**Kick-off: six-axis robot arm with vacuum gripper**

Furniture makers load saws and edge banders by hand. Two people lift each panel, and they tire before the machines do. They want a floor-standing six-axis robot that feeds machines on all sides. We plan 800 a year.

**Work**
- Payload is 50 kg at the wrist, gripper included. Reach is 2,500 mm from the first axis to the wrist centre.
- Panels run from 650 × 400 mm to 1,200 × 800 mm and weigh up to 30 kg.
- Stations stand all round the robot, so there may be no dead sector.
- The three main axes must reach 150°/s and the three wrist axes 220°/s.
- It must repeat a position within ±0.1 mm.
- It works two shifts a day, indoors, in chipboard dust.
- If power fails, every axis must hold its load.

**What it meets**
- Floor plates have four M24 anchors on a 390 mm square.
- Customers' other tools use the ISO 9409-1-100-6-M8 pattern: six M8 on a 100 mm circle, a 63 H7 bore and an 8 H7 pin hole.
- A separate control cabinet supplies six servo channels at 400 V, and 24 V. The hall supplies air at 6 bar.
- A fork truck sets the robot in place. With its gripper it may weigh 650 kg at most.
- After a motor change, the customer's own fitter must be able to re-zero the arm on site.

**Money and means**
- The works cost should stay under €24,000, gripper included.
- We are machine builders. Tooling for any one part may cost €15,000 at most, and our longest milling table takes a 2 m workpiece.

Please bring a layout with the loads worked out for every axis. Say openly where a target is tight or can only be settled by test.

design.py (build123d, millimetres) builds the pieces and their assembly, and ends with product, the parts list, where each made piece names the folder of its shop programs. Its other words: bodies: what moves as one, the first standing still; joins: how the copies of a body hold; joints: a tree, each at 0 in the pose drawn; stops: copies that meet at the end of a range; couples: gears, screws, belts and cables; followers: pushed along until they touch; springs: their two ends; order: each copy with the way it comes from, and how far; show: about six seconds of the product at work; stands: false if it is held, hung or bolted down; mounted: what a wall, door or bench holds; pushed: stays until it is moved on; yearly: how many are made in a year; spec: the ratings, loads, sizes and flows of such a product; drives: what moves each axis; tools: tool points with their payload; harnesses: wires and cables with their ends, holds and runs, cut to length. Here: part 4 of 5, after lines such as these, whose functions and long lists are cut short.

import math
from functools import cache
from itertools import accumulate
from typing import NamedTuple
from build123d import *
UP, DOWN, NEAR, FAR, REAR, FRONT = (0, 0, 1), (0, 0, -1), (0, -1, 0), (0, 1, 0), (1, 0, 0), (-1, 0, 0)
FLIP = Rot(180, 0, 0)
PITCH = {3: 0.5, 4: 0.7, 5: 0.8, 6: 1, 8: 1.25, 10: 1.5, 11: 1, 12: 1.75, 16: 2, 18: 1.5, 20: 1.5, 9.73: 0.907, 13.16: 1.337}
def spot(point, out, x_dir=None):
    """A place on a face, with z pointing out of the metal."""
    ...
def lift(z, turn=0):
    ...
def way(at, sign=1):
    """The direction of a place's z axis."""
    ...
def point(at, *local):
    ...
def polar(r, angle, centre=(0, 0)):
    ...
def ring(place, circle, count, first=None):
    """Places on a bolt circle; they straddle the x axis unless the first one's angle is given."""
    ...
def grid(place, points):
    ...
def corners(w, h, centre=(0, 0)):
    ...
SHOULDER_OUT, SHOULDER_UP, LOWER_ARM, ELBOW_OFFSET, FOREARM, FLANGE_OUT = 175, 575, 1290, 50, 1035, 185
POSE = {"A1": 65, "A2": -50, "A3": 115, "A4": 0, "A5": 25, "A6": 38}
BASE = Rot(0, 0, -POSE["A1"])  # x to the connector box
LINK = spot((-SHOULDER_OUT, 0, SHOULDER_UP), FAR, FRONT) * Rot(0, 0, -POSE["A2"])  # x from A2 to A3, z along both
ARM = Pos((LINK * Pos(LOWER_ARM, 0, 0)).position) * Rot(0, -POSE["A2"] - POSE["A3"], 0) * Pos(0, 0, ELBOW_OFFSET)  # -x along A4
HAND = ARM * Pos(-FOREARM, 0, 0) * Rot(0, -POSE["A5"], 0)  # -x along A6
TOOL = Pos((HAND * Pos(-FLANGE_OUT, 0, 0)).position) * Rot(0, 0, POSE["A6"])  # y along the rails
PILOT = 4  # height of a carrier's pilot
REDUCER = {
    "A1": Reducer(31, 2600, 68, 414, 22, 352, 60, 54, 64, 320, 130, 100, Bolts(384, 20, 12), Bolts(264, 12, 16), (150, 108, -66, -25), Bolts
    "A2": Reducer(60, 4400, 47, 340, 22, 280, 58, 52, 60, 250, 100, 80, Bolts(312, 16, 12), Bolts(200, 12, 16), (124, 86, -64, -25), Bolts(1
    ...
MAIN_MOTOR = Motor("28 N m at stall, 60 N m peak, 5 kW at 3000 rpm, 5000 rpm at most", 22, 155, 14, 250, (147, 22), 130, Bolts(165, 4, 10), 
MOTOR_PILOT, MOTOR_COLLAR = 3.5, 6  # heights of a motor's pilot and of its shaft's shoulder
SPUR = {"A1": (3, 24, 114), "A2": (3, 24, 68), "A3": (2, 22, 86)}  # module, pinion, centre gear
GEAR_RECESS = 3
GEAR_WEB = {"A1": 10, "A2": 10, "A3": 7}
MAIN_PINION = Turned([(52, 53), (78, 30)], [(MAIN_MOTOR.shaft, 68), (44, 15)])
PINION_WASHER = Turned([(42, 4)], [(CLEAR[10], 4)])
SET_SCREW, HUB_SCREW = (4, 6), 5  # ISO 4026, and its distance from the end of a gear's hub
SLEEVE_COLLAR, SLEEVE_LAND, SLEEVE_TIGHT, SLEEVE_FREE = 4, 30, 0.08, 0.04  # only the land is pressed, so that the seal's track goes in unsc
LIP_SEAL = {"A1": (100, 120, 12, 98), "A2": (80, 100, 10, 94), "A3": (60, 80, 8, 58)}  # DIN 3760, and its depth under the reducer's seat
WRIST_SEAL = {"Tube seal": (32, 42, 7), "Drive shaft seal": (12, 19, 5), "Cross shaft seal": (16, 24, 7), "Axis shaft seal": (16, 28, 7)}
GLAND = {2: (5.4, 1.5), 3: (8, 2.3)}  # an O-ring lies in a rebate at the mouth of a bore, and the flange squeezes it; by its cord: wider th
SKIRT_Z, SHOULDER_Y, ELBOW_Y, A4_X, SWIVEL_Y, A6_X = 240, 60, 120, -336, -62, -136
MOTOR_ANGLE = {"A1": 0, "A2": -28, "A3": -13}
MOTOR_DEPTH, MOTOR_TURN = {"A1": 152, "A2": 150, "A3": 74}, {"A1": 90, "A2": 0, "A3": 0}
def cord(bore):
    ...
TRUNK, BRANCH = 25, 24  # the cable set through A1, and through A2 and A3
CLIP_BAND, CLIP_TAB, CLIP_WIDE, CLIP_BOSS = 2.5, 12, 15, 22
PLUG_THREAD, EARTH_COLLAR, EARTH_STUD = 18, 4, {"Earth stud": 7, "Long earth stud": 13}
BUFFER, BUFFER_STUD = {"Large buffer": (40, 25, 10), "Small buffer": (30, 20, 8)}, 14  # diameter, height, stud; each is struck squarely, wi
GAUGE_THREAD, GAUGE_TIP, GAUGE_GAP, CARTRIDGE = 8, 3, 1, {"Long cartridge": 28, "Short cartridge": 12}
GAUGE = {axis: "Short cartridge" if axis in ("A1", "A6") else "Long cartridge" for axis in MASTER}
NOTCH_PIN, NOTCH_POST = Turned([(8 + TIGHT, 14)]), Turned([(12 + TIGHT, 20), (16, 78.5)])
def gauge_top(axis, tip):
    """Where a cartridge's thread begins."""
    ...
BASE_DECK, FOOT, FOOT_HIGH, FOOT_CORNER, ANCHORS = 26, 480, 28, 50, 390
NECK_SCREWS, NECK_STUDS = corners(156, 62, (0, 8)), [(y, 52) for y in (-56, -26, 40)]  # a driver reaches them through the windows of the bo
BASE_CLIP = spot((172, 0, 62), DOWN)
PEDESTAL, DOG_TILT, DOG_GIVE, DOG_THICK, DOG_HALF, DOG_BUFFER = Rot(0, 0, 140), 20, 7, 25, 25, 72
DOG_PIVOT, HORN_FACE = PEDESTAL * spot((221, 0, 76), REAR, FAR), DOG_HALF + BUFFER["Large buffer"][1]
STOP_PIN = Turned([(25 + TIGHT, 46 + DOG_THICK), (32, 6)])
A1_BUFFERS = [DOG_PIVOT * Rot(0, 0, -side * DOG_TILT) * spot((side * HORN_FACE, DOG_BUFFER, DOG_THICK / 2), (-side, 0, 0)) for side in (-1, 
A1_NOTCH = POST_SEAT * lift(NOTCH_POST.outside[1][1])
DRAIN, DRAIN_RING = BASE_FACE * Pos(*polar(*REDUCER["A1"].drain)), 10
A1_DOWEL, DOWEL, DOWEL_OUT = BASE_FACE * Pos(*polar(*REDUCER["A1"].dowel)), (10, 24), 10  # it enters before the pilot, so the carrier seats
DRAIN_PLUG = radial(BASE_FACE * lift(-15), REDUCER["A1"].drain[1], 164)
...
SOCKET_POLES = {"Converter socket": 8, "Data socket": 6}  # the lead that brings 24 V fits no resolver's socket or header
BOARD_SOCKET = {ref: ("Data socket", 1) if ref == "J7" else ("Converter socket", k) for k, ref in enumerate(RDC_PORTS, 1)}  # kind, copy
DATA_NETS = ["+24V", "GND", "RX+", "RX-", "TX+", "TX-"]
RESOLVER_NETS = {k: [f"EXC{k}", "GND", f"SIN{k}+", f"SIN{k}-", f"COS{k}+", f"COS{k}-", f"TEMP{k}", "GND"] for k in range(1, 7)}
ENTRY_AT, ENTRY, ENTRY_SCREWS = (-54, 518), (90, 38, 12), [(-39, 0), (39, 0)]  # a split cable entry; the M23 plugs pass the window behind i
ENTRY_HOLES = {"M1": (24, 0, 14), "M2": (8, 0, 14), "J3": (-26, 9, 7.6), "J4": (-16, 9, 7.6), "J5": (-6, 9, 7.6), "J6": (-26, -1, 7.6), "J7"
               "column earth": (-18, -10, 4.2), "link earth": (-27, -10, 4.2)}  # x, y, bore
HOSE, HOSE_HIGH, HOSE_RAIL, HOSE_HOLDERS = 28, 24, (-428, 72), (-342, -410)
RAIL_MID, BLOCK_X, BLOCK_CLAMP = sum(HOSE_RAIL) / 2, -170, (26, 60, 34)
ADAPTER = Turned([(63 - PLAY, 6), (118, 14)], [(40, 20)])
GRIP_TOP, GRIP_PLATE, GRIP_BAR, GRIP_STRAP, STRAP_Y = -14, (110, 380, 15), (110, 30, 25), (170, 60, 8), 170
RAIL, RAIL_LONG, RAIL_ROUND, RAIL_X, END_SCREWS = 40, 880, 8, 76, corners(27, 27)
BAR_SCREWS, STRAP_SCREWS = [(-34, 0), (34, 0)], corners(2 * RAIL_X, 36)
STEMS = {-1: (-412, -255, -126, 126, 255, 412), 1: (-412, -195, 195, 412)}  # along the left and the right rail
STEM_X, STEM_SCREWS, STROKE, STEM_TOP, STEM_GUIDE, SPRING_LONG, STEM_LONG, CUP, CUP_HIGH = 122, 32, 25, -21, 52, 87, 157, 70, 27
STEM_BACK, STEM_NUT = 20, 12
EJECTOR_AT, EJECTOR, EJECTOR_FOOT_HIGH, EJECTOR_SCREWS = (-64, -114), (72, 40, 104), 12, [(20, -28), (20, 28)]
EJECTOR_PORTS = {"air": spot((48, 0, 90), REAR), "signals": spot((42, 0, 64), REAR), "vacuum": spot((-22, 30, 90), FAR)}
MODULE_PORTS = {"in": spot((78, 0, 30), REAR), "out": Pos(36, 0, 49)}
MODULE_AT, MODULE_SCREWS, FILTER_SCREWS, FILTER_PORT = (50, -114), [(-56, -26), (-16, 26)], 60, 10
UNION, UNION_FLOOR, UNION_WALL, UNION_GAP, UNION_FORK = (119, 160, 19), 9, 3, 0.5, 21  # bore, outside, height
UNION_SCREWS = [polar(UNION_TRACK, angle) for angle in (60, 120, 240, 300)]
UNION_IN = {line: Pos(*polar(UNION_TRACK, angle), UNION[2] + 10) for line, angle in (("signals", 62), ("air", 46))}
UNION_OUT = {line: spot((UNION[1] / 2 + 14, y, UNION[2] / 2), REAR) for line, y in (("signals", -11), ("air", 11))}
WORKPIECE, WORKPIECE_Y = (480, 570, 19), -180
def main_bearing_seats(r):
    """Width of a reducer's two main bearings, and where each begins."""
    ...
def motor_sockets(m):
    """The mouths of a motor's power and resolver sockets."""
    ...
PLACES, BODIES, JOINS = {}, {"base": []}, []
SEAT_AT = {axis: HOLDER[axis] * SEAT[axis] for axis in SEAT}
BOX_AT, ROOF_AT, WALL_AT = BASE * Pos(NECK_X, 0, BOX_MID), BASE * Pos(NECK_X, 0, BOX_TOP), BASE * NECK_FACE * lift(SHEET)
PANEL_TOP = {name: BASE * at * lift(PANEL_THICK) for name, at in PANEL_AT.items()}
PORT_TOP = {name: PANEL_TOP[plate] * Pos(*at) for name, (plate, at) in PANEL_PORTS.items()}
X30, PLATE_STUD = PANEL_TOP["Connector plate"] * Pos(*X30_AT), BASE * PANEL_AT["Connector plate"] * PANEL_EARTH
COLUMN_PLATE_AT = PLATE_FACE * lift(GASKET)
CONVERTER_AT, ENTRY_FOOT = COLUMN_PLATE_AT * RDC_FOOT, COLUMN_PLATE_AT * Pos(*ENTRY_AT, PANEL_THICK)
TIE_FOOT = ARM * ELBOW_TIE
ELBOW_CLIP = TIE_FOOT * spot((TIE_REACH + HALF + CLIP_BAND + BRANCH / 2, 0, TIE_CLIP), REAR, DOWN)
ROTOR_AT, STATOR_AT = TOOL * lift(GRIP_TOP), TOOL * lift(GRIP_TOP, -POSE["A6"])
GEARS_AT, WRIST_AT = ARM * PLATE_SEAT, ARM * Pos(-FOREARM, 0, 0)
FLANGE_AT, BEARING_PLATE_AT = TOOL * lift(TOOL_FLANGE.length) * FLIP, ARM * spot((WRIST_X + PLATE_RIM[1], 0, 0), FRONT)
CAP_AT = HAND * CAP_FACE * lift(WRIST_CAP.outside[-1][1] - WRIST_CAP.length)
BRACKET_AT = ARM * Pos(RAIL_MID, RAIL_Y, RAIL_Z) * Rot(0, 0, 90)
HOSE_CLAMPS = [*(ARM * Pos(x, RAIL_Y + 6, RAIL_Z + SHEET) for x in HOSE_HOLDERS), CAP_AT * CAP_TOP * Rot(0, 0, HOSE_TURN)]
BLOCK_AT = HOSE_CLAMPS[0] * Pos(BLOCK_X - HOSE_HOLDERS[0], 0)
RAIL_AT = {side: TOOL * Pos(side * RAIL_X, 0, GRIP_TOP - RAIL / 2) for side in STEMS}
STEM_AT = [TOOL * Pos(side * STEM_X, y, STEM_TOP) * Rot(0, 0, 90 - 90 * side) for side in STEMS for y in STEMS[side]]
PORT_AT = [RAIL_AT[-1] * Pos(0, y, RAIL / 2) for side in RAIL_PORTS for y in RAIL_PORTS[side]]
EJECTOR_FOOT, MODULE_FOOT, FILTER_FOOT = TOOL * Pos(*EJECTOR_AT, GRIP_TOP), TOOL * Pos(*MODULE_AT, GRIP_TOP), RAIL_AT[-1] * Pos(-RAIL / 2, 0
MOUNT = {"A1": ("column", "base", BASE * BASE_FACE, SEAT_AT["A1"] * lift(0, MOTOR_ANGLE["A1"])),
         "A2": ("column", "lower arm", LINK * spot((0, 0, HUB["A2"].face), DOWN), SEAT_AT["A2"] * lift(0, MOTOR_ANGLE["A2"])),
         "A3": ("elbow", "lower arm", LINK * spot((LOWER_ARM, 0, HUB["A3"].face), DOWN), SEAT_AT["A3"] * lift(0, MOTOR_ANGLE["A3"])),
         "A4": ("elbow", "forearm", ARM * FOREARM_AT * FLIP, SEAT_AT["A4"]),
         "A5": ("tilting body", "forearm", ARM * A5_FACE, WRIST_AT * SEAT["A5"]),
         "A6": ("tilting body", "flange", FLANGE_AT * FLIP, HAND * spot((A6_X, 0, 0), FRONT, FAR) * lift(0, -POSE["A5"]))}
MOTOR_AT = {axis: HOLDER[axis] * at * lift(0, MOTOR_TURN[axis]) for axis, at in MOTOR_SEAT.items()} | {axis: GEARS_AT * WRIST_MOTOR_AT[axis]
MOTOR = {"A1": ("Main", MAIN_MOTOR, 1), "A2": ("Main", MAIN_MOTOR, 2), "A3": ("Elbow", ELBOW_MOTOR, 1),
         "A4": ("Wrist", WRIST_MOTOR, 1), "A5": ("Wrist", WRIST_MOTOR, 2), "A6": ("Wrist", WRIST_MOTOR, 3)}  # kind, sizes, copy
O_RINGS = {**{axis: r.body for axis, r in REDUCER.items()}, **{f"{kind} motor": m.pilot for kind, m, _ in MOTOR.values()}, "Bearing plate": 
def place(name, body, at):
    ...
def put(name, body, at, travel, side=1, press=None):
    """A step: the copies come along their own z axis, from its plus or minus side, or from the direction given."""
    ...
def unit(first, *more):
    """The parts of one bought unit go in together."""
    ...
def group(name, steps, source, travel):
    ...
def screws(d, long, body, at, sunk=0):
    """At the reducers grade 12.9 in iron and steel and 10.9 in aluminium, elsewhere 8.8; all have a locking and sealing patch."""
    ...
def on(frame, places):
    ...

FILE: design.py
def bearing(size, at, inner, outer, travel, side=1):
    """inner and outer: the body, and the copy that the ring is pressed onto or into, unless it floats."""
    step = unit(put(f"Bearing {size} inner", inner[0], at, travel, side), (f"Bearing {size} outer", outer[0], at))
    JOINS.extend([copy, seat, "press"] for copy, (_, seat) in zip(step["put"], (inner, outer)) if seat)
    return step


def shaft_key(shaft, body, end):
    wide, middles = KEYS[shaft]
    floor = (TUBE if shaft == "Drive tube" else SHAFT) / 2 - KEYSEAT[wide]
    return put(f"Key {wide}", body, PLACES[shaft][0] * spot((floor, 0, middles[end]), REAR), 4, press=shaft)


def keyed_hub(name, body, at, travel, side=1):
    """A pulley or gear goes onto its key with the set screw in it, which is then tightened."""
    steps = [put(name, body, at, 0), put("Set screw", body, at * SET_SCREW_AT[name], 25)]
    return group(f"hub {len(PLACES['Set screw'])}", steps, way(at, side), travel)


def shim(gear, body, at, travel, side=-1):
    """The pack behind a mitre gear whose apex is at."""
    size, bore, _ = MITRE_GEARS[gear]
    return put("Tube shim" if bore == TUBE else "Gear shim", body, at * lift(BEVEL[size][2] - SHIM), travel, side)


def o_ring(name, body, face, travel, side=1):
    """The O-ring in the rebate under a face."""
    return put(f"{name} O-ring", body, face * lift(-GLAND[cord(O_RINGS[name])][1] / 2), travel, side)


def circlip(body, pulley):
    return put("Circlip", body, pulley * lift(PULLEY_WIDE + 0.05), 4)


def cartridge(axis, body, tip):
    return put(GAUGE[axis], body, gauge_top(axis, tip), CARTRIDGE[GAUGE[axis]] + GAUGE_TIP + 1)


def notch_pin(body, link, top):
    return put("Notch pin", body, top * lift(-NOTCH_PIN.length), NOTCH_PIN.length, press=link)


def taper_plugs(size, body, places):
    return [put(f"{size} taper plug", body, at, 16) for at in places]


def dowel_pair(diamond, body, foot, holes, travel, press):
    """A round dowel, and a diamond pin whose lands lie across the line between the two."""
    (d, long, _), (first, second) = DIAMOND_PIN[diamond], holes
    turn = math.degrees(math.atan2(second[1] - first[1], second[0] - first[0]))
    return [put(f"Dowel {d}x{long}", body, foot * Pos(*first), travel, press=press), put(diamond, body, foot * Pos(*second) * Rot(0, 0, turn), travel, press=press)]


def buffers(name, body, places):
    return [put(name, body, at, BUFFER_STUD + 2) for at in places]


def reducer(axis):
    r, at = REDUCER[axis], SEAT_AT[axis]
    case, carrier, face, hub = MOUNT[axis]
    return unit(put(f"{axis} reducer case", case, at, r.depth + 60), (f"{axis} reducer carrier", carrier, face * FLIP * lift(-r.out)),
                (f"{axis} main bearing", case, [at * lift(z) for z in main_bearing_seats(r)[1]]), (f"{axis} reducer input", f"{axis} input", hub))


def case_screws(axis, long):
    r = REDUCER[axis]
    return screws(r.case_bolts.d, long, MOUNT[axis][0], ring(SEAT_AT[axis] * lift(r.thick), *r.case_bolts[:2]))


def carrier_screws(axis, wall, long):
    bolts = REDUCER[axis].carrier_bolts
    return screws(bolts.d, long, MOUNT[axis][1], ring(MOUNT[axis][2] * FLIP * lift(wall), *bolts[:2]))


def washer_screws(axis, wall, long):
    """Carrier screws that bear on aluminium."""
    return put(f"Washer screw M8x{long}", MOUNT[axis][1], ring(MOUNT[axis][2] * FLIP * lift(wall), *REDUCER[axis].carrier_bolts[:2]), long + 1)


def motor(axis, turn):
    kind = MOTOR[axis][0]
    return unit(put(f"{kind} motor", "column" if kind == "Main" else "elbow", MOTOR_AT[axis], 0), (f"{kind} motor rotor", f"{axis} rotor", MOTOR_AT[axis] * lift(0, turn)))


def motor_screws(axis, body, long):
    m = MOTOR[axis][1]
    return screws(m.bolts.d, long, body, ring(MOTOR_AT[axis] * FLIP * lift(m.thick), *m.bolts[:2]), m.length)


def main_drive(axis, case_screw, gear_screw, motor_screw):
    """Lip seal, reducer with sleeve and centre gear, and motor with pinion go into the housing."""
    r, at, (case, carrier, _, hub) = REDUCER[axis], SEAT_AT[axis], MOUNT[axis]
    gear, turn = hub * lift(r.shaft[2] + GEAR_RECESS) * FLIP, MOTOR_ANGLE[axis] - MOTOR_TURN[axis] + 180 / SPUR[axis][1]
    pinion, rotor = MOTOR_AT[axis] * lift(MOTOR_COLLAR, turn), f"{axis} rotor"
    steps = [put(f"{axis} lip seal", case, at * lift(-sum(LIP_SEAL[axis][2:])), 130, press="Column" if case == "column" else "Elbow housing"),
             *group(f"{axis} gearing", [reducer(axis), o_ring(axis, case, at, r.depth + 5, -1),
                                        put(f"{axis} cable sleeve", carrier, at * lift(r.out + PILOT + SLEEVE_COLLAR) * FLIP, 200, -1, f"{axis} reducer carrier"),
                                        put(f"{axis} centre gear", f"{axis} input", gear, 70),
                                        screws(r.gear_bolts.d, gear_screw, f"{axis} input", ring(gear * lift(GEAR_RECESS + GEAR_WEB[axis]), *r.gear_bolts[:2]))], way(at), 140),
             case_screws(axis, case_screw)]
    geared = [motor(axis, turn), o_ring(f"{MOTOR[axis][0]} motor", case, MOTOR_AT[axis] * FLIP, 80, -1)]
    if MOTOR[axis][1] is MAIN_MOTOR:
        washer = pinion * lift(MAIN_PINION.inside[0][1])
        geared += [put("Main pinion", rotor, pinion, 80), put("Pinion washer", rotor, washer, 20), screws(10, 25, rotor, washer * lift(PINION_WASHER.length))]
    else:
        geared += keyed_hub("Elbow pinion", rotor, pinion, 40)
    return [*steps, *group(f"{axis} motor", geared, way(at, -1), 140), motor_screws(axis, case, motor_screw)]


def p_clip(name, body, at, bundle):
    """It is closed round the bundle and screwed down."""
    return [put(name, body, at, 5), screws(6, 12, body, at * Pos(0, bundle / 2 + CLIP_TAB, -bundle / 2))]


def clip_bracket(name, body, foot, clip, bundle, holes):
    nut = clip * Pos(0, bundle / 2 + CLIP_TAB, -bundle / 2 - CLIP_BAND - SHEET) * FLIP
    return [*group(name.lower(), [put(name, body, foot, 0), put("Clinch nut M6", body, nut, 10, press=name)], way(foot), 20), screws(6, 12, body, grid(foot * lift(SHEET), holes))]


def connector_box_steps():
    """The box is bedded in flange sealant on the bare face of the base, so that its screws and the earth studs clamp metal on metal."""
    out, behind = way(WALL_AT), [p for at in PANEL_AT.values() for p in grid(BASE * at * FLIP * lift(GASKET + SHEET), PANEL_SCREWS)]
    steps = [put("Box cover", "base", BOX_AT, 0), put("Clinch nut", "base", behind, 10, press="Box cover"),
             put("Clinch nut", "base", [at * FLIP for at in grid(ROOF_AT * lift(-SHEET), [*ROOF_SCREWS, ROOF_STUD])], 10, press="Box cover"),
             put("Box wall", "base", BOX_AT * spot((0, 0, 0), NEAR), BOX_DEEP, way(WALL_AT, -1))]
    JOINS.append(["Box wall-1", "Box cover-1", "weld"])
    return [*group("connector box", steps, out, 20),
            screws(6, 16, "base", grid(WALL_AT, NECK_SCREWS), BOX_DEEP), put("Long earth stud", "base", grid(WALL_AT, NECK_STUDS), 15), screws(5, 12, "base", grid(ROOF_AT, ROOF_SCREWS))]


def converter_steps():
    """The bare box is bedded in flange sealant on a bare seat of the plate, which has its own earth lead; so the screens reach the column."""
    lid = CONVERTER_AT * lift(RDC_DEEP + GASKET)
    return [put("Column plate", "column", COLUMN_PLATE_AT, 0), put("Earth stud", "column", COLUMN_PLATE_AT * PLATE_EARTH, 10), put("Standoff", "column", grid(CONVERTER_AT, BOARD_SCREWS), 10),
            put("Converter board", "column", CONVERTER_AT * lift(STANDOFF), 10), screws(3, 6, "column", grid(CONVERTER_AT * lift(STANDOFF + BOARD_THICK), BOARD_SCREWS)),
            put("Converter box", "column", CONVERTER_AT, 35), *(put(BOARD_SOCKET[ref][0], "column", CONVERTER_AT * at, 8) for ref, at in RDC_PORTS.items()),
            put("Converter gasket", "column", lid * lift(-GASKET), 5), put("Converter lid", "column", lid, 10), screws(5, 55, "column", grid(lid * lift(RDC_LID), RDC_SCREWS))]


def panel_steps(name, *fittings):
    return [put("Plate gasket", "base", BASE * PANEL_AT[name] * lift(-GASKET), 5), *group(name.lower(), [put(name, "base", BASE * PANEL_AT[name], 0), *fittings], way(WALL_AT), 40),
            screws(5, 16, "base", grid(PANEL_TOP[name], PANEL_SCREWS))]


def column_steps():
    return [put("Column", "column", Location(), 0), *main_drive("A1", 40, 20, 30), *main_drive("A2", 40, 20, 30), put("Oil plug", "column", [*OIL_PLUGS, A1_OIL_PLUG], 40),
            *taper_plugs("Large", "column", [A1_FILLER]), *buffers("Large buffer", "column", A2_BUFFERS)]


def elbow_steps():
    return [put("Elbow housing", "elbow", ARM, 0), *clip_bracket("Tie bracket", "elbow", TIE_FOOT, ELBOW_CLIP, BRANCH, [(0, 0)]),
            *main_drive("A3", 35, 16, 25), *taper_plugs("Large", "elbow", on(ARM, A3_OIL_PLUGS)), *buffers("Small buffer", "elbow", on(ARM, A3_BUFFERS))]

def tilting_steps():
    """The A6 drive goes in along A6; the A5 reducer, the axis shaft and the cap go in along A5."""
    along, across = MOUNT["A6"][3] * lift(A6_X), WRIST_AT * spot((0, 0, 0), FAR, UP)
    front, back = BEVEL["small"][1:]
    return [put("Tilting body", "tilting body", HAND, 0),
            *group("A6 gearing", [reducer("A6"), o_ring("A6", "tilting body", SEAT_AT["A6"], 40, -1),
                                  *group("A6 pinion shaft", [put("A6 input shaft", "A6 input", along * lift(front), 0),
                                                             bearing("6004", along * lift(back + 4), ("A6 input", "A6 input shaft-1"), ("tilting body", None), 40, -1),
                                                             shim("Small mitre gear", "A6 input", along, 25), shaft_key("A6 input shaft", "A6 input", 0), shaft_key("A6 input shaft", "A6 input", 1),
                                                             *keyed_hub("Small mitre gear", "A6 input", along, 25, -1)], way(along, -1), 30),
                                  put("Set screw", "A6 input", MOUNT["A6"][3] * SET_SCREW_AT["A6 reducer input"], 25)], way(along), 130),
            case_screws("A6", 20), o_ring("A5", "tilting body", SEAT_AT["A5"], 10), reducer("A5"), case_screws("A5", 25),
            put("Axis shaft seal", "A5 input", across * lift(CHEEK_BELT["A5"] - 3), 20, -1, "A5 reducer input"),
            bearing("6001 2RS", across * lift(CHEEK_BELT["A5"] - PULLEY_WIDE), ("axis shaft", "Axis shaft-1"), ("A5 input", "A5 reducer input-1"), 12, -1),
            *group("axis shaft", [put("Axis shaft", "axis shaft", across * lift(CHEEK_BELT["A6"] - PULLEY_WIDE - CIRCLIP_END), 0), shaft_key("Axis shaft", "axis shaft", 1),
                                  *keyed_hub("Small mitre gear", "axis shaft", across, 30), shim("Small mitre gear", "axis shaft", across, 12, 1),
                                  bearing("6001", across * lift(back), ("axis shaft", "Axis shaft-1"), ("tilting body", "Wrist cap-1"), 12)], way(across), 200),
            o_ring("Wrist cap", "tilting body", HAND * CAP_FACE, 10), *taper_plugs("Small", "tilting body", on(HAND, SWIVEL_OIL_PLUGS)),
            put("Wrist cap", "tilting body", CAP_AT, 30), screws(5, 12, "tilting body", on(CAP_AT, CAP_CUTS[0].at)), shaft_key("Axis shaft", "axis shaft", 0),
            *group("tool flange", [put("Tool flange", "flange", FLANGE_AT, 0), notch_pin("flange", "Tool flange", FLANGE_AT * A6_NOTCH)], way(FLANGE_AT), 25), carrier_screws("A6", TOOL_FLANGE.inside[0][1], 25),
            cartridge("A5", "tilting body", HAND * A5_GAUGE), cartridge("A6", "tilting body", HAND * A6_GAUGE)]


def cross_shaft_steps(axis, mitre):
    """One cross shaft in the bevel carrier, with its lip seal, bearings, mitre gear and pulley."""
    at, body, shaft = ARM * spot((APEX[axis], 0, 0), NEAR), f"{axis} cross shaft", f"{axis} cross shaft"
    _, front, back = BEVEL[mitre.lower()]
    seats, inner, outer = ((body, f"{shaft}-1"), ("forearm", "Bevel carrier-1")), BEVEL["large"][2], CARRIER_FLANGE - CHEEK_FLOOR - BEARING["6001"][2]
    return [put("Cross shaft seal", "forearm", at * lift(inner + CARRIER_SEAL) * FLIP, 25, press="Bevel carrier"),
            put(shaft, body, at * lift(front), 100), bearing("6001", at * lift(inner), *seats, 40, -1),
            put("Wave washer", "forearm", at * lift(outer - WAVE_WASHER[3]), 45), bearing("6001 2RS", at * lift(outer), seats[0], ("forearm", None), 45),
            *([put("Bevel spacer", body, at * lift(back), 30, -1)] if back < inner else []), put(f"{axis} pulley spacer", body, at * lift(CARRIER_FLANGE - CHEEK_FLOOR), 35),
            shim(f"{mitre} mitre gear", body, at, 25), shaft_key(shaft, body, 0), shaft_key(shaft, body, 1), *keyed_hub(f"{mitre} mitre gear", body, at, 25, -1),
            *keyed_hub("Cross shaft pulley", body, at * lift(-CHEEK_BELT[axis]), 20), circlip(body, at * lift(-CHEEK_BELT[axis]))]


def long_shaft_steps():
    """The A6 drive shaft runs inside the A5 drive tube; a fitting sleeve carries each lip over the keyseats and shoulders."""
    tube, apex = ARM * spot((TUBE_START, 0, 0), FRONT), {axis: ARM * spot((x, 0, 0), REAR) for axis, x in APEX.items()}
    seats = ("drive shaft", "Drive shaft-1"), ("drive tube", "Drive tube-1")  # on the shaft's ground bar the rings are a push fit with retaining compound
    plate = [put("Bearing plate", "forearm", BEARING_PLATE_AT, 0), put("Tube seal", "forearm", BEARING_PLATE_AT * lift(1), 10, -1, "Bearing plate"), o_ring("Bearing plate", "forearm", ARM * WRIST_FACE, 25, -1)]
    retainer = BEARING_PLATE_AT * lift(BEARING_PLATE.length + RING_PROUD)
    return [put("Drive tube", "drive tube", tube, 0), *group("bearing plate", plate, way(tube), 60), bearing("6806", apex["A5"] * lift(BEVEL["large"][2]), seats[1], ("forearm", "Bearing plate-1"), 35, -1),
            put("Bearing retainer", "forearm", retainer, 25), screws(RETAINER_BOLTS.d, 10, "forearm", ring(retainer * lift(RETAINER[2]), *RETAINER_BOLTS[:2], 0)),
            shim("Tube mitre gear", "drive tube", apex["A5"], 25), shaft_key("Drive tube", "drive tube", 1), *keyed_hub("Tube mitre gear", "drive tube", apex["A5"], 25, -1),
            *(put("Drive shaft seal", "drive tube", at, 15, press="Drive tube") for at in (tube * lift(TUBE_SEAL) * FLIP, tube * lift(TUBE_LONG - TUBE_SEAL))),
            *group("drive shaft", [put("Drive shaft", "drive shaft", ARM * spot((SHAFT_START, 0, 0), FRONT), 0), bearing("6801", tube, *seats, 25, -1)], way(tube, -1), 660),
            bearing("6801", tube * lift(TUBE_LONG - BEARING["6801"][2]), *seats, 120), put("Shaft spacer", "drive shaft", apex["A6"] * lift(BEVEL["small"][2]), 115, -1),
            shim("Small mitre gear", "drive shaft", apex["A6"], 65), shaft_key("Drive shaft", "drive shaft", 1), *keyed_hub("Small mitre gear", "drive shaft", apex["A6"], 65, -1),
            bearing("6801", ARM * spot((NOSE_BEARING_X, 0, 0), FRONT), seats[0], ("forearm", None), 10)]


def belt(name, body, at):
    return {"put": place(name, body, at * lift((PULLEY_WIDE - BELT_WIDE) / 2)), "in_place": "wound"}  # an endless belt, slipped on over the pulley without flanges


def tensioner(axis):
    at, grip = ARM * TENSIONER_AT[axis], TENSIONER_FOOT[axis] + TENSIONER_GRIP
    return [unit(put(f"{axis} tensioner pin", "forearm", at, 45), (f"{axis} tensioner roller", f"{axis} roller", at * Pos(ECCENTRIC, 0) * lift(TENSIONER_FOOT[axis], groove_angle(axis, 1)))),
            screws(6, grip + 10, "forearm", at * lift(grip), 20)]


def wrist_steps():
    rear, near, belts = way(ARM * WRIST_FACE), way(ARM * CHEEK_FACE), {axis: WRIST_AT * spot((0, y, 0), NEAR) for axis, y in CHEEK_BELT.items()}
    return [put("Wrist housing", "forearm", ARM, 0), notch_pin("forearm", "Wrist housing", ARM * A5_NOTCH),
            *(put("Bumper", "forearm", ARM * at * lift(-BUMPER[1]), BUMPER[1], press="Wrist housing") for at in A5_BUMPERS),
            *group("long shafts", long_shaft_steps(), rear, 170), screws(4, 12, "forearm", on(BEARING_PLATE_AT, BEARING_PLATE_CUTS[0].at), 5), *taper_plugs("Small", "forearm", on(ARM, WRIST_OIL_PLUGS)),
            *dowel_pair("Short diamond pin", "forearm", ARM * FLOOR_FACE * lift(-9), CARRIER_PINS, 40, "Wrist housing"), put("Carrier gasket", "forearm", ARM * FLOOR_FACE * lift(-PAPER), 30),
            *group("bevel carrier", [put("Bevel carrier", "forearm", ARM, 0), *cross_shaft_steps("A5", "Large"), *cross_shaft_steps("A6", "Small")], near, 120),
            put("Low head screw", "forearm", on(ARM, CARRIER_HEADS), 20), *group("tilting body", tilting_steps(), way(ARM * A5_FACE), 240), washer_screws("A5", 10, 25),
            *keyed_hub("Reducer pulley", "A5 input", belts["A5"], 35), belt("A5 belt", "forearm", belts["A5"]), *tensioner("A5"),
            *keyed_hub("Shaft pulley", "axis shaft", belts["A6"] * lift(0, 90), 20), circlip("axis shaft", belts["A6"]), belt("A6 belt", "forearm", belts["A6"]), *tensioner("A6"),
            put("Cheek cover", "forearm", ARM, 25, near), screws(5, 16, "forearm", grid(ARM * CHEEK_FACE * lift(CHEEK_GRIP), CHEEK_SCREWS)), put("Test plug", "forearm", on(ARM, CHEEK_PLUGS), 15)]


def in_line_wrist_steps():
    """A4 housing, forearm and wrist, with the three motors on their plate. The drive tube slides into its needle cup while the housing's back is still open."""
    rear, plane = way(GEARS_AT, -1), {axis: GEARS_AT * lift(z) for axis, z in GEAR_PLANE.items()}
    steps = [put("A4 housing", "elbow", ARM, 0), o_ring("A4", "elbow", SEAT_AT["A4"], 10), reducer("A4"), case_screws("A4", 25),
             put("Needle cup", "A4 input", plane["A4"] * lift(2), 55, -1, "A4 reducer input"), put("Tube seal", "forearm", ARM * FOREARM_AT * lift(PILOT - 1) * FLIP, 10, -1, "A4 reducer carrier"),
             *group("forearm", [put("Forearm", "forearm", ARM * FOREARM_AT, 0), notch_pin("forearm", "Forearm", ARM * FOREARM_AT * A4_NOTCH)], way(GEARS_AT), 25),
             washer_screws("A4", FOREARM_DECK, 30), cartridge("A4", "elbow", ARM * A4_GAUGE),
             *group("wrist", wrist_steps(), way(GEARS_AT), 530),
             *({"put": place("Screw M6x30", "forearm", [ARM * FOREARM_AT * Pos(*p, FOREARM_LONG - WRIST_GRIP) * FLIP for p in WRIST_SCREWS[3 * k:3 * k + 3]]),
                "path": [[31 * c for c in rear], [40 * c for c in way(ARM * FOREARM_AT * pocket)]]} for k, pocket in enumerate(POCKETS)),
             *keyed_hub("A4 input gear", "A4 input", plane["A4"], 55, -1),
             shaft_key("Drive tube", "drive tube", 0), *keyed_hub("Tube gear", "drive tube", plane["A5"], 40, -1),
             shaft_key("Drive shaft", "drive shaft", 0), *keyed_hub("Shaft gear", "drive shaft", plane["A6"], 25, -1),
             *dowel_pair("Long diamond pin", "elbow", ARM * A4_BACK_FACE * lift(-10), NOSE_PINS, 15, "A4 housing"),
             put("Motor plate", "elbow", ARM * NOSE_FACE, 25, -1),  # this joint carries the forearm, so it is bedded metal to metal in anaerobic sealant
             screws(5, 16, "elbow", on(ARM * NOSE_FACE, MOTOR_PLATE_CUTS[-2].at), 6), *taper_plugs("Small", "elbow", on(ARM, A4_OIL_PLUGS))]
    for axis, (teeth, wheel) in WRIST_SPUR.items():
        turn = GEAR_ANGLE[axis] * (1 + wheel / teeth) + 180 + 180 / teeth
        gear = keyed_hub(f"{axis} motor gear", f"{axis} rotor", MOTOR_AT[axis] * lift(GEAR_PLANE[axis], turn), 50)
        steps += [*group(f"{axis} motor", [motor(axis, turn), o_ring("Wrist motor", "elbow", MOTOR_AT[axis] * FLIP, 60, -1), *gear], rear, 65), motor_screws(axis, "elbow", 16)]
    return steps


def rail_steps(name, side):
    """The slot nuts for the straps, the clamp blocks and the filter slide in from the rail's end."""
    under = [k * STRAP_Y + y for k in (-1, 1) for x, y in STRAP_SCREWS if x > 0]
    beside = [y + k * STEM_SCREWS / 2 for y in STEMS[side] for k in (-1, 1)] + [k * FILTER_SCREWS / 2 for k in (-1, 1) if side < 0]
    nuts = [*(spot((0, y, -RAIL / 2), DOWN) for y in under), *(spot((side * RAIL / 2, y, 0), (side, 0, 0)) for y in sorted(beside))]
    along = way(TOOL * spot((0, 0, 0), FAR))
    return group(name.lower(), [put(name, "flange", RAIL_AT[side], 0), put("Slot nut", "flange", on(RAIL_AT[side], nuts), RAIL_LONG, along)], UP, 50)


def gripper_steps():
    under, straps = TOOL * lift(GRIP_TOP - GRIP_PLATE[2]), [TOOL * Pos(0, side * STRAP_Y, GRIP_TOP - RAIL) for side in (-1, 1)]
    steps = [put("Centre plate", "flange", under, 0), put("Spacer bar", "flange", straps, 10, -1), put("Strap", "flange", [at * FLIP for at in straps], 10),
             screws(8, 45, "flange", [p for at in straps for p in grid(at * FLIP * lift(GRIP_STRAP[2]), BAR_SCREWS)]),
             *rail_steps("Manifold rail", -1), *rail_steps("Rail", 1),
             screws(6, 16, "flange", [p for at in straps for p in grid(at * FLIP * lift(GRIP_STRAP[2]), STRAP_SCREWS)])]
    for end in (NEAR, FAR):
        ends = [at * spot((0, end[1] * RAIL_LONG / 2, 0), end) for at in RAIL_AT.values()]
        steps += [put("End gasket", "flange", ends, 5), put("End cap", "flange", [at * lift(GASKET) for at in ends], 5),
                  screws(4, 12, "flange", [p for at in ends for p in grid(at * lift(GASKET + SHEET), END_SCREWS)])]
    for k, at in enumerate(STEM_AT):
        heads = [at * spot((STEM_BACK, side * STEM_SCREWS / 2, -STEM_GUIDE / 4), REAR) for side in (-1, 1)]
        stem = f"plunger {k + 1}"
        steps += [unit(put("Plunger guide", "flange", at, 15, way(heads[0])), ("Plunger stem", stem, at), ("Plunger spring", "flange", at * lift(-STEM_GUIDE - SPRING_LONG))),
                  screws(6, 55, "flange", heads), put("Suction cup", stem, at * lift(-STEM_LONG), 12, -1), put("Push-in fitting", stem, at * lift(STEM_NUT), 8)]
    return [*steps, put("Push-in fitting", "flange", PORT_AT, 8), put("Ejector", "flange", EJECTOR_FOOT, 10), put("Signal module", "flange", MODULE_FOOT, 10),
            screws(5, 12, "flange", grid(EJECTOR_FOOT * lift(5), EJECTOR_SCREWS) + grid(MODULE_FOOT * lift(5), MODULE_SCREWS)),
            unit(put("Feed-through rotor", "flange", ROTOR_AT, 120), ("Feed-through stator", "tilting body", STATOR_AT)), screws(4, 20, "flange", grid(under * FLIP, UNION_SCREWS)),
            put("Vacuum filter", "flange", FILTER_FOOT, 20, way(TOOL * spot((0, 0, 0), FRONT))),
            screws(6, 16, "flange", [FILTER_FOOT * spot((-6, side * FILTER_SCREWS / 2, 0), FRONT) for side in (-1, 1)])]


ORDER = [
    put("Base", "base", BASE, 0), *buffers("Large buffer", "base", on(BASE, A1_BUFFERS)), put("Stop dog", "stop dog", BASE * DOG_PIVOT * Rot(0, 0, DOG_TILT), 40),
    put("Stop pin", "base", BASE * DOG_PIVOT * lift(DOG_THICK + 0.3 - STOP_PIN.outside[0][1]), 70, press="Base"),
    put("Notch post", "base", BASE * A1_NOTCH * lift(-NOTCH_POST.length), 25, press="Base"), o_ring("Drain", "base", BASE * DRAIN, 5), *taper_plugs("Large", "base", [BASE * DRAIN_PLUG]),
    put("Dowel 10x24", "base", BASE * A1_DOWEL * lift(DOWEL_OUT - DOWEL[1]), 20, press="Base"), *group("column", column_steps(), UP, 100), carrier_screws("A1", BASE_DECK, 55), cartridge("A1", "column", A1_GAUGE),
    put("Lower arm", "lower arm", LINK, 60), carrier_screws("A2", HUB["A2"].wall, 50), cartridge("A2", "column", A2_GAUGE),
    notch_pin("lower arm", "Lower arm", LINK * A2_NOTCH), notch_pin("lower arm", "Lower arm", LINK * A3_NOTCH),
    *group("elbow", elbow_steps(), NEAR, 60), carrier_screws("A3", HUB["A3"].wall, 40), cartridge("A3", "elbow", ARM * A3_GAUGE),
    *group("in-line wrist", in_line_wrist_steps(), way(GEARS_AT), 170), screws(8, 35, "elbow", on(ARM, A4_CUTS[-1].at), 90),
    put("Signal bulkhead", "elbow", ARM * TOOL_PORTS[0], 30), put("Air bulkhead", "elbow", ARM * TOOL_PORTS[1], 30),
    *connector_box_steps(), put("Earth stud", "column", EARTH_STUDS, 15), put("Earth stud", "lower arm", on(LINK, LINK_EARTH), 140), put("Earth stud", "elbow", ARM * ELBOW_EARTH, 15),
    put("Earth stud", "base", ROOF_AT * Pos(*ROOF_STUD), 10), put("Earth stud", "column", INNER_STUD, 15),
    # the cable set is drawn in from the base while every opening is free; then the clips are closed round it
    *p_clip("Trunk clip", "base", BASE * BASE_CLIP, TRUNK), *p_clip("Trunk clip", "column", COLUMN_CLIP, TRUNK), *p_clip("Branch clip", "column", SHOULDER_CLIP, BRANCH),
    *p_clip("Branch clip", "lower arm", LINK * LINK_CLIP["A2"], BRANCH), *p_clip("Branch clip", "lower arm", LINK * LINK_CLIP["A3"], BRANCH), *p_clip("Branch clip", "elbow", ELBOW_CLIP, BRANCH),
    # the column plate, with the resolver converter on it, goes over the leads, and the split entry closes round them
    put("Column gasket", "column", PLATE_FACE, 5), *group("column plate", converter_steps(), NEAR, 20), screws(6, 16, "column", grid(COLUMN_PLATE_AT * lift(PANEL_THICK), PLATE_OUTLINE)),
    put("Cable entry", "column", ENTRY_FOOT, 50), screws(4, 20, "column", grid(ENTRY_FOOT * lift(ENTRY[2]), ENTRY_SCREWS)),
    # covers; those of the arm, the elbow and the cheek are bedded in flange sealant
    *panel_steps("Connector plate", put("Motor socket", "base", X30, 20), screws(4, 10, "base", grid(X30 * lift(4), corners(*X30_SCREWS))),
                 put("Data bulkhead", "base", PORT_TOP["data"], 30), put("Earth stud", "base", PLATE_STUD, 10)),
    *panel_steps("Tool line plate", put("Signal bulkhead", "base", PORT_TOP["signals"], 30), put("Air bulkhead", "base", PORT_TOP["air"], 30)),
    *(step for axis, hub in HUB.items() for step in (put(f"{axis} arm cover", "lower arm", LINK * Pos(hub.x, 0, LINK_BACK), 10),
                                                     screws(6, 12, "lower arm", [LINK * at * lift(SHEET) for at in COVER_SCREWS[axis]]))),
    put("Elbow cover", "elbow", ARM * SEAM, 150), *(screws(6, grip + 8, "elbow", grid(ARM * SEAM * lift(grip), at), 80) for grip, at in COVER_GRIP.items()),
    *(step for at in FORK_SLOT_AT for step in (put("Fork slot", "column", at, 5),
                                               screws(16, 30, "column", grid(at * lift(FORK_SLOT[2]), FORK_SCREWS), FORK_SLOT[0] - FORK_SLOT[2]))),
    # hose package and gripper
    *group("hose bracket", [put("Hose bracket", "elbow", BRACKET_AT, 0),
                            put("Clinch nut", "elbow", [p for at in (*HOSE_CLAMPS[:2], BLOCK_AT) for p in grid(at * FLIP * lift(SHEET), HOLDER_SCREWS)], 10, press="Hose bracket")], way(BRACKET_AT), 30),
    screws(6, 12, "elbow", [ARM * Pos(x, RAIL_Y, RAIL_Z + SHEET) for x in RAIL_POSTS]),
    *(step for at, body in zip(HOSE_CLAMPS, ("elbow", "elbow", "tilting body")) for step in (put("Hose holder", body, at, 10), screws(5, 12, body, grid(at * lift(5), HOLDER_SCREWS)))),
    put("Block clamp", "elbow", BLOCK_AT, 30), screws(5, 40, "elbow", grid(BLOCK_AT * lift(BLOCK_CLAMP[2]), HOLDER_SCREWS)),
    put("Tool diamond pin", "flange", TOOL * Pos(*TOOL_PIN, 9) * FLIP, 12, press="Tool flange"), put("Gripper adapter", "flange", TOOL * lift(ADAPTER.outside[0][1]) * FLIP, 20),
    *group("gripper", gripper_steps(), DOWN, 130), screws(8, 40, "flange", ring(TOOL * lift(GRIP_TOP - GRIP_PLATE[2]) * FLIP, *TOOL_BOLTS[:2])),
    put("Panel", "flange", TOOL * Pos(0, WORKPIECE_Y, STEM_TOP - STEM_LONG - CUP_HIGH), 20, -1),  # it hangs on five cups by vacuum
]


# ---- Wiring ----
# The cabinet, with its fuses, is left out; everything ends on the connector box, whose outer stud takes the bonding lead.
#   400 V three-phase servo channels, on the motor socket: A1 15.5 A and A2 22 A on 4 mm2 PTFE, A3 7.7 A on 1 mm2, A4 to A6 2.5 A on 0.75 mm2.
#   24 V brake outputs, 1 A each, in the same cables. The cabinet's stop circuit cuts channels and brake outputs, and the springs apply the brakes.
#   24 V, 0.3 A and RS-422 on the data cable feed the converter board, which excites six resolvers with 7 V at 8 kHz and reads them and six temperature sensors.
#   Each winding has a twisted pair of its own, and the metal plugs earth the screens at the converter box and at the motors.
#   24 V, 0.5 A on the signal cable feeds the gripper's module, the ejector's two valves and its vacuum switch; 6 bar air feeds the ejector. Both cross A6 in the rotary feed-through.
#   4 mm2 earth leads join the motor socket's leading contact, its plate, box and base, column and its plate, lower arm and elbow.
# The clips are closed with each axis in the middle of its travel, so that the cable set twists alike both ways.
# Between the clips, 400 mm lie along A1, 312 along A2 and 304 along A3: 463, 377 and 477 degrees a metre at most, where the thickest screened cable bears 500; a coil in the arm's hub eases A3 further.
POWER = {"A1": (4, 15.5), "A2": (4, 22), "A3": (1, 7.7), "A4": (0.75, 2.5), "A5": (0.75, 2.5), "A6": (0.75, 2.5)}  # mm2, amps
TORSION = {2: (0.14, 4, 0.5), 3: (0.08, 3.5, 0.2), 4: (0.08, 3.8, 0.05)}  # by its cores: mm2, diameter, amps
COLOURS = ["white", "brown", "green", "yellow", "grey", "pink", "blue", "red"]
TOOL_NETS = ["TOOL24V", "SUCK", "TOOL0V", "BLOW", "VACUUM"]


def end(copy, by, at, z=0, **more):
    return {"on": copy, "by": by, "at": point(at, 0, 0, z), "out": way(at), **more}


def clamp(copy, at, z=0):
    return {"by": copy, "at": point(at, 0, 0, z), "along": way(at * spot((0, 0, 0), REAR))}


def motor_end(axis, socket):
    kind, m, copy = MOTOR[axis]
    plug = (("M23 6", "M23 12") if m is MAIN_MOTOR else ("Mini-Fit 2x3", "M8 8"))[socket]
    return end(f"{kind} motor-{copy}", plug, MOTOR_AT[axis] * motor_sockets(m)[socket], keyed="by label and length")


def board_end(ref):
    kind, copy = BOARD_SOCKET[ref]
    return end(f"{kind}-{copy}", f"M8 {SOCKET_POLES[kind]}", CONVERTER_AT * RDC_PORTS[ref], RDC_SOCKET_OUT, keyed="by label and length",
               exit=(0.8, -0.6, 0) if ref in BOARD_TOP_PLUGS else (0, -0.8, 0.6))


def motor_wires(k, axis):
    """Single cores, which bear the twist of A1 to A3."""
    section, amps = POWER[axis]
    cores = [(f"U{k}", section, "black", amps), (f"V{k}", section, "brown", amps), ("PE", section, "green-yellow", 0), (f"BRAKE{k}", 0.5, "white", 1), ("BRAKE0V", 0.5, "blue", 1), (f"W{k}", section, "grey", amps)]
    return [[net, f"X30.{6 * k - 6 + pin}", f"M{k}.{pin}", f"{size} mm2 {'PTFE ' * (size == 4)}flex 600 V {colour}", load] for pin, (net, size, colour, load) in enumerate(cores, 1)]


def sleeved(*via):
    return {"via": list(via), "cover": "sleeve"}


def braided(*via):
    """An open braid, in which the cores slide on each other as the joint twists them."""
    return {"via": list(via), "cover": "braid"}


def in_conduit(*via):
    return {"via": list(via), "cover": "conduit 10"}


def elbow_branch(name, long, *points):
    via = ["elbow", long, *(point(ARM, *p) for p in (ELBOW_TURN, *points)), name]
    return sleeved(*via) if name.startswith("M") else via


def earth_end(copy, at, out):
    return {"on": copy, "by": "ring M5", "at": point(at, 0, 0, EARTH_COLLAR), "out": out, "row": way(at)}


def signal_cable(start, finish, nets, section=0.14, amps=0.05):
    return {"kind": f"{len(nets)}x{section} screened robot cable", "d": 5.5, "from": start, "to": finish,
            "cores": [[net, str(pin), str(pin), colour, amps] for pin, (net, colour) in enumerate(zip(nets, COLOURS), 1)]}

def tool_cable(start, finish):
    return signal_cable(start, finish, TOOL_NETS, 0.25, 0.5) | {"kind": "5x0.25 robot cable", "d": 4.5}


def torsion_cables(start, finish, nets, *shares):
    """A lead that crosses a joint is two thin screened cables, moulded into one plug; shares: the pins of each."""
    return [{"kind": f"{len(pins)}x{TORSION[len(pins)][0]} screened robot cable", "d": TORSION[len(pins)][1], "from": start, "to": finish,
             "cores": [[nets[pin - 1], str(pin), str(pin), COLOURS[pin - 1], TORSION[len(pins)][2]] for pin in pins]} for pins in shares]


def hose(start, finish, d):
    return {"kind": f"black PU hose {d}x{d - 2}", "d": d, "from": start, "to": finish}


def lead(name, start, finish, via, cable, **more):
    """One cable or hose between two ends."""
    return {"name": name, "ends": {"a": start, "b": finish}, "runs": [["a", *via, "b"]], "cables": [cable], **more}


def socket_leads(ref, nets):
    """From a socket in the converter's wall to its header; the housing goes onto the crimped leads once the socket is screwed in."""
    socket = "{}-{}".format(*BOARD_SOCKET[ref])
    return {"name": f"Socket leads {ref}", "after": socket, "runs": [["a", 45, "b"]], "wires": [[net, f"a.{pin}", f"b.{pin}", f"AWG26 PTFE {colour}", 0.3] for pin, (net, colour) in enumerate(zip(nets, COLOURS), 1)],
            "ends": {"a": end(socket, "lead", CONVERTER_AT * RDC_PORTS[ref] * FLIP, RDC_SOCKET_IN, pitch=0.9),
                     "b": {"board": "Converter board-1", "ref": ref, "fitted_in_place": True, "keyed": "each lies under its own socket"}}}


BEHIND = {name: at * FLIP for name, at in PORT_TOP.items()}
BASE_EARTH = [earth_end(f"Long earth stud-{k}", at, out) for k, (at, out) in enumerate(zip(grid(WALL_AT, NECK_STUDS), (UP, UP, DOWN)), 1)]
EARTH_WIRE, LATE = "4 mm2 flex green-yellow", {"after": "Cable entry-1"}
CUP_HOSES = (116, 114, 116, 116, 114, 116, 290, 270, 270, 290)
HUB_COIL = [(60, 105, 248), (42, 60, 238), (14, 35, 202), (0, 0, 160), (0, 0, 0)]  # a third of a turn about A3 in the arm's hub, which winds and unwinds: radius, angle, height
# Behind the elbow's clip the branches turn back under the cover: length, and the way that each is led
ELBOW_TURN = (0, -76, -ELBOW_OFFSET)
ELBOW_BRANCHES = {"elbow earth": (215, (-15, -86, -70), (-35, -55, -95), (-62, 15, -104)),
                  "M3": (125, (-22, -92, -18), (-10, -76, 2)), "R3": (150, (-25, -95, -58), (-47, -80, -40), (-25, -72, -22)),
                  "M4": (155, (-22, -90, -60), (-44, -65, -65), (-52, -30, -65)), "R4": (160, (-18, -90, -65), (-36, -62, -68), (-44, -28, -48)),
                  "M5": (155, (-10, -94, -25), (-40, -72, 12)), "R5": (170, (0, -96, -20), (-15, -80, 28)),
                  "M6": (235, (-8, -96, -22), (-20, -60, 14), (-35, 0, 19)), "R6": (250, (0, -98, -18), (-10, -60, 28), (-25, 5, 43)),
                  "tool signals": (215, (-8, -94, -25), (-12, -55, 0), (-12, 8, 2)), "tool air": (250, (-12, -96, -25), (-30, -55, 0), (-48, 15, 25))}
HOSE_LOOP = [(-498, -20, 180), (-658, 10, 313), (-826, 40, 440), (-962, 60, 358), (-1008, 80, 152)]
HARNESSES = [
    {"name": "Cable set", "after": "Earth stud-6",
     "ends": {"X30": end("Connector plate-1", "heavy-duty 37", X30 * FLIP, 14, drawn="Motor socket-1"),
              "data": end("Data bulkhead-1", "M12 8", BEHIND["data"], 26, exit=DOWN), "signals": end("Signal bulkhead-2", "M12 5", BEHIND["signals"], 26, exit=way(BASE * spot((0, 0, 0), (0, -0.8, -0.6)))),
              "air": end("Air bulkhead-2", "fitting", BEHIND["air"], 26),
              "socket earth": BASE_EARTH[1], "base earth": BASE_EARTH[2], "column earth": earth_end("Earth stud-2", EARTH_STUDS[1], DOWN) | LATE, "link earth": earth_end("Earth stud-1", EARTH_STUDS[0], DOWN) | LATE,
              **{name: earth_end(f"Earth stud-{k}", LINK * at, way(LINK * spot((0, 0, 0), out))) for name, k, at, out in zip(("arm earth", "upper earth"), (3, 4), LINK_EARTH, (NEAR, FAR))},
              "elbow earth": earth_end("Earth stud-5", ARM * ELBOW_EARTH, way(GEARS_AT)),
              **{f"M{k}": motor_end(f"A{k}", 0) | LATE for k in (1, 2)}, **{f"{kind}{k}": motor_end(f"A{k}", socket) for socket, kind in enumerate("MR") for k in range(3, 7)},
              **{ref: board_end(ref) | LATE for ref in BOARD_SIDE_PLUGS},
              "tool signals": end("Signal bulkhead-1", "M12 5", ARM * TOOL_PORTS[0] * FLIP, 26), "tool air": end("Air bulkhead-1", "fitting", ARM * TOOL_PORTS[1] * FLIP, 26)},
     "holds": {**{name: clamp(copy, at) | {"after": copy} for name, copy, at in (
                   ("base", "Trunk clip-1", BASE * BASE_CLIP), ("column", "Trunk clip-2", COLUMN_CLIP), ("shoulder", "Branch clip-1", SHOULDER_CLIP),
                   ("A2", "Branch clip-2", LINK * LINK_CLIP["A2"]), ("A3", "Branch clip-3", LINK * LINK_CLIP["A3"]), ("elbow", "Branch clip-4", ELBOW_CLIP))},
               **{f"{name} entry": {"by": "Cable entry-1", "at": point(ENTRY_FOOT, x, y, ENTRY[2] / 2), "along": NEAR} | LATE for name, (x, y, _) in ENTRY_HOLES.items()}},
     "runs": [sleeved("X30", 190, "base"), ["X30", 155, "socket earth"], ["data", 215, "base"], ["signals", 200, "base"], ["air", 200, "base"], ["base earth", 120, "base"], braided("base", 560, (0, 0, 200), "column"),
              in_conduit("column", 225, "M1 entry", 420, (10, -235, 528), (150, -150, 440), "M1"), in_conduit("column", 230, "M2 entry", 330, (30, -235, 540), (90, -175, 590), "M2"),
              ["column", 235, "J7 entry", 155, (-82, -228, 510), (-92, -256, 462), "J7"], ["column", 235, "column earth entry", 155, (-110, -200, 470), "column earth"], sleeved("column", 160, "shoulder"),
              *(["shoulder", inside, f"J{k} entry", outside, f"J{k}"] for k, (inside, outside) in enumerate(((125, 88), (118, 108), (124, 130), (125, 135)), 3)),
              ["shoulder", 105, "link earth entry", 185, (-130, -195, 455), "link earth"],
              braided("shoulder", 470, (-158, -92, 532), point(LINK, 0, 0, -30), point(LINK, 0, 0, 130), "A2"),
              sleeved("A2", 1185, *(point(LINK, x, 0, LINK_PARTING) for x in range(300, 1000, 300)), "A3"),
              braided("A3", 410, *(point(LINK, *polar(r, angle, (LOWER_ARM, 0)), z) for r, angle, z in HUB_COIL), "elbow"),
              ["A2", 290, point(LINK, 100, -30, 205), point(LINK, 40, -70, 190), point(LINK, -45, -65, 172), "arm earth"], ["upper earth", 165, "A2"],
              *(elbow_branch(name, *branch) for name, branch in ELBOW_BRANCHES.items())],
     "wires": [*(wire for k, axis in enumerate(POSE, 1) for wire in motor_wires(k, axis)),
               *(["PE", *ends, EARTH_WIRE] for ends in (("X30.37", "socket earth.1"), ("base earth.1", "column earth.1"), ("link earth.1", "arm earth.1"), ("upper earth.1", "elbow earth.1")))],
     "cables": [*(cable for k in range(3, 7) for cable in torsion_cables(f"J{k}", f"R{k}", RESOLVER_NETS[k], (1, 2, 7, 8), (3, 4, 5, 6))),
                *torsion_cables("data", "J7", DATA_NETS, (1, 2), (3, 4, 5, 6)), *torsion_cables("signals", "tool signals", TOOL_NETS, (1, 3), (2, 4, 5)), hose("air", "tool air", 6)]},
    {"name": "Plate earth lead", "after": "Earth stud-6", "ends": {"a": BASE_EARTH[0], "b": earth_end("Earth stud-9", PLATE_STUD, way(BASE * spot((0, 0, 0), FAR)))},
     "runs": [["a", 160, "b"]], "wires": [["PE", "a.1", "b.1", EARTH_WIRE]]},
    {"name": "Column plate earth lead", "after": "Earth stud-7", "ends": {"a": earth_end("Earth stud-7", INNER_STUD, FRONT), "b": earth_end("Earth stud-8", COLUMN_PLATE_AT * PLATE_EARTH, UP)},
     "runs": [["a", 225, (-85, -70, 425), "b"]], "wires": [["PE", "a.1", "b.1", EARTH_WIRE]]},
    *(socket_leads(ref, nets) for ref, nets in zip(RDC_PORTS, [*RESOLVER_NETS.values(), DATA_NETS])),
    *(lead(f"A{k} resolver cable", board_end(f"J{k}"), motor_end(f"A{k}", 1), via, signal_cable("a", "b", RESOLVER_NETS[k]), **LATE) for k, via in ((1, [250]), (2, [160]))),
    {"name": "Hose package", "after": "@gripper",
     "ends": {"signals": end("Signal bulkhead-1", "M12 5", ARM * TOOL_PORTS[0], 18, exit=way(GEARS_AT)), "air": end("Air bulkhead-1", "fitting", ARM * TOOL_PORTS[1], 18),
              "slip rings": end("Feed-through stator-1", "M8 5", STATOR_AT * UNION_IN["signals"]), "air way": end("Feed-through stator-1", "fitting", STATOR_AT * UNION_IN["air"])},
     "holds": {"bracket": clamp("Block clamp-1", BLOCK_AT, BLOCK_CLAMP[2] / 2), **{f"h{k}": clamp(f"Hose holder-{k}", at, HOSE_HIGH) for k, at in enumerate(HOSE_CLAMPS, 1)}},
     "runs": [["signals", 175, "bracket"], ["air", 180, "bracket"], {"via": ["bracket", 175, "h1", 69, "h2", 1050, *(point(ARM, *p) for p in HOSE_LOOP), "h3"], "cover": "conduit 21"},
              ["h3", 150, "slip rings"], ["h3", 185, "air way"]],  # these two lie along the tilting body and don't move on it
     "cables": [tool_cable("signals", "slip rings"), hose("air", "air way", 6)]},
    lead("Module cable", end("Feed-through rotor-1", "M8 5", ROTOR_AT * UNION_OUT["signals"]), end("Signal module-1", "M12 5", MODULE_FOOT * MODULE_PORTS["in"], exit=way(TOOL * spot((0, 0, 0), FAR))),
         [120], tool_cable("a", "b")),
    lead("Air hose", end("Feed-through rotor-1", "fitting", ROTOR_AT * UNION_OUT["air"]), end("Ejector-1", "fitting", EJECTOR_FOOT * EJECTOR_PORTS["air"]),
         [290, point(TOOL, 132, -15, 25), point(TOOL, 95, -95, 66)], hose("a", "b", 6)),
    lead("Ejector cable", end("Signal module-1", "M8 5", MODULE_FOOT * MODULE_PORTS["out"], exit=way(TOOL * spot((0, 0, 0), FRONT))), end("Ejector-1", "M8 5", EJECTOR_FOOT * EJECTOR_PORTS["signals"]),
         [75], tool_cable("a", "b")),
    lead("Vacuum hose", end("Ejector-1", "fitting", EJECTOR_FOOT * EJECTOR_PORTS["vacuum"]), end("Vacuum filter-1", "fitting", FILTER_FOOT * Pos(-24, 0), 66), [120], hose("a", "b", 8)),
    *(lead(f"Cup hose {k}", end(f"Push-in fitting-{k}", "fitting", stem, STEM_NUT + 18), end(f"Push-in fitting-{k + len(STEM_AT)}", "fitting", port, 18), [long], hose("a", "b", 6))
      for k, (stem, port, long) in enumerate(zip(STEM_AT, PORT_AT, CUP_HOSES), 1)),
]


# ---- Pieces ----
WHITE, BLACK = "#f1f1ee paint", "black paint"
IRON, CAST_AL, WROUGHT, PROFILE, MILD, TEMPERED, SHAFT_STEEL = "ductile iron", "aluminium A356", "aluminium 6061-T6", "aluminium 6063-T6", "steel DC01", "alloy steel 42CrMo4", "steel C45"
MADE = [(IRON, BLACK, ["Base"]), (IRON, WHITE, ["Column", "Lower arm"]),
        (CAST_AL, WHITE, ["Elbow housing", "Elbow cover", "A4 housing", "Forearm", "Wrist housing", "Cheek cover", "Tilting body"]), (CAST_AL, "aluminium", ["Bevel carrier"]),  # T6 but for the covers
        (TEMPERED, "steel", ["A1 centre gear", "A2 centre gear", "A3 centre gear", "Main pinion", "Elbow pinion", "Tool flange", "Stop pin"]),
        (SHAFT_STEEL, "steel", ["Pinion washer", "A1 cable sleeve", "A2 cable sleeve", "A3 cable sleeve", *(name for name in KEYS if name != "Drive shaft")]), ("hardened shaft steel", "steel", ["Drive shaft"]),
        ("steel S355", BLACK, ["Fork slot"]), ("wear steel 450 HB", BLACK, ["Stop dog"]), ("stainless steel 303", "steel", ["Notch pin", "Notch post"]),
        (WROUGHT, "aluminium", ["Bearing plate", "Gripper adapter", "Connector plate", "Tool line plate", "Strap", "End cap"]),
        (WROUGHT, WHITE, ["Wrist cap", "Motor plate", "A2 arm cover", "A3 arm cover"]), (WROUGHT, BLACK, ["Column plate", "Converter lid", "Spacer bar"]), (WROUGHT, "#e8772a paint", ["Centre plate"]),
        (PROFILE, "aluminium", ["Converter box", "Manifold rail", "Rail"]),
        (MILD, BLACK, ["Box wall", "Box cover"]), (MILD, "zinc steel", ["Tie bracket"]), (MILD, WHITE, ["Hose bracket"]), (MILD, "steel", ["Bearing retainer"]),
        ("rubber NBR", "black rubber", ["End gasket", "Plate gasket", "Column gasket", "Converter gasket"]), ("card", "card", ["Carrier gasket"]), ("FR4", "green plastic", ["Converter board"])]


def thread(d, at, long, male=False):
    """A thread that runs from a face into the piece, or a male one that stands under it."""
    return {"male": male, "d": d, "pitch": PITCH[d], "from": point(at), "to": point(at, 0, 0, -long)}


def hub_thread(name):
    return [thread(SET_SCREW[0], SET_SCREW_AT[name], SET_SCREW[1])]


def bought(name, finish, material="steel", **more):
    return {"bought": name, "finish": finish, "material": material, **more}


def reducer_pieces(axis):
    r = REDUCER[axis]
    name = f"cycloidal reducer {r.ratio} to 1, {r.rated} N m, flange {r.flange}, with main bearings and seals"
    taps = [thread(r.gear_bolts.d, at, 2 * r.gear_bolts.d) for at in ring(lift(r.shaft[2]) * FLIP, *r.gear_bolts[:2])] if r.gear_bolts else []
    taps += hub_thread("A6 reducer input") if axis == "A6" else []
    return {f"{axis} reducer case": bought(name, WHITE, grams=round(320 * r.kg)), f"{axis} main bearing": bought(name, "steel"),
            f"{axis} reducer carrier": bought(name, "blackened steel", grams=round(590 * r.kg),
                                              threads=[thread(r.carrier_bolts.d, at, 2 * r.carrier_bolts.d) for at in ring(lift(r.out), *r.carrier_bolts[:2])]),
            f"{axis} reducer input": bought(name, "steel", threads=taps)}


def motor_pieces(kind, m):
    name = f"AC servo motor 400 V, {m.rating}, flange {m.square}, with 24 V brake, resolver and temperature sensor"
    return {f"{kind} motor": bought(name, BLACK, grams=round(720 * m.kg)),
            f"{kind} motor rotor": bought(name, "steel", grams=round(280 * m.kg), threads=[thread(10, lift(m.reach), 24)] if m is MAIN_MOTOR else [])}


# The bearings in the oil rooms are open, so that the oil reaches the lip seals behind them; those in the dry cheek are sealed and greased.
BEARING_KIND = {"6806": "open thin section ball bearing 61806 C3", "6001": "open ball bearing 6001 C3", "6001 2RS": "sealed ball bearing 6001-2RS C3", "6004": "open ball bearing 6004 C3"}
PAINTED_OVER = ["Screw M12x40", "Screw M8x35", "Screw M6x25", "Screw M6x30"]  # the screw rings of the joints are sprayed with the castings
PLUNGER = f"spring plunger for suction cups, stroke {STROKE}, G1/4, with clamp block for {RAIL} mm profile"
FEED_THROUGH = "flat through-bore rotary feed-through {} x {} x {}, one air way for 6 bar and five slip rings for 24 V 2 A".format(*UNION)
PIECES = {
    **{name: {"folder": name.lower().replace(" ", "_"), "material": material, "finish": finish} for material, finish, names in MADE for name in names},
    **{name: piece for axis in REDUCER for name, piece in reducer_pieces(axis).items()},
    **{name: piece for kind, m, _ in MOTOR.values() for name, piece in motor_pieces(kind, m).items()},
    **{name: {"bought": f"ISO4762 {name.split()[1]}"} | ({"finish": WHITE} if name in PAINTED_OVER else {}) for name in PLACES if name.startswith("Screw")},
    **{name: {"bought": f"ISO2338 {name.split()[1]}"} for name in PLACES if name.startswith("Dowel")},
    **{name: bought("hardened and ground diamond dowel pin {} x {}, round shank p6 {} long".format(*size), "steel") for name, size in DIAMOND_PIN.items()},
    **{f"Bearing {size} {race}": bought("{}, {} x {} x {}".format(BEARING_KIND[size], *BEARING[size]), "steel") if size in BEARING_KIND else {"bought": f"BEARING {size}"}
       for size in BEARING for race in ("inner", "outer")},
    "Wave washer": bought("wave spring washer for bearing 6001, {} x {} x {}, 40 N".format(*WAVE_WASHER), "steel", "spring steel", flexible=True),
    "Needle cup": bought("drawn cup needle bearing HK3020, {} x {} x {}".format(*NEEDLE_CUP), "steel"),
    **{f"{name} O-ring": {"bought": f"ORING {bore}x{cord(bore)}"} for name, bore in O_RINGS.items()},
    **{f"{axis} lip seal": bought("rotary shaft seal {} x {} x {}, type A, nbr".format(*LIP_SEAL[axis]), "black rubber", "rubber NBR") for axis in SPUR},
    **{name: bought("rotary shaft seal {} x {} x {}, type A, fkm".format(*size), "black rubber", "rubber FKM") for name, size in WRIST_SEAL.items()},
    **{name: bought(f"steel timing pulley AT5, {teeth} teeth, bore {bore} H7 with keyway {key} P9 and M4 thread" + ", flanged" * flanged, "steel", threads=hub_thread(name))
       for name, (teeth, bore, key, flanged) in PULLEYS.items()},
    **{f"{axis} belt": bought(f"timing belt {BELT_WIDE} AT5-{teeth * BELT_PITCH}", "black rubber", "rubber") for axis, (_, _, teeth) in BELT.items()},
    **{name: bought(f"spur gear module {WRIST_MODULE}, {teeth} teeth, hardened and ground, bore {bore} H7 with keyway {key} P9 and M4 thread", "steel", threads=hub_thread(name))
       for name, (teeth, bore, key) in SPUR_GEARS.items()},
    **{name: bought(f"mitre gear module {BEVEL_MODULE}, {BEVEL[size][0]} teeth, hardened and ground, bore {bore} H7 with keyway {key} P9 and M4 thread", "steel", threads=hub_thread(name))
       for name, (size, bore, key) in MITRE_GEARS.items()},
    **{f"{axis} tensioner {part}": bought(f"eccentric belt tensioner with AT5 idler of {IDLER_TEETH} teeth on sealed ball bearings, throw {2 * ECCENTRIC}, foot {foot}", "steel") for axis, foot in TENSIONER_FOOT.items() for part in ("pin", "roller")},
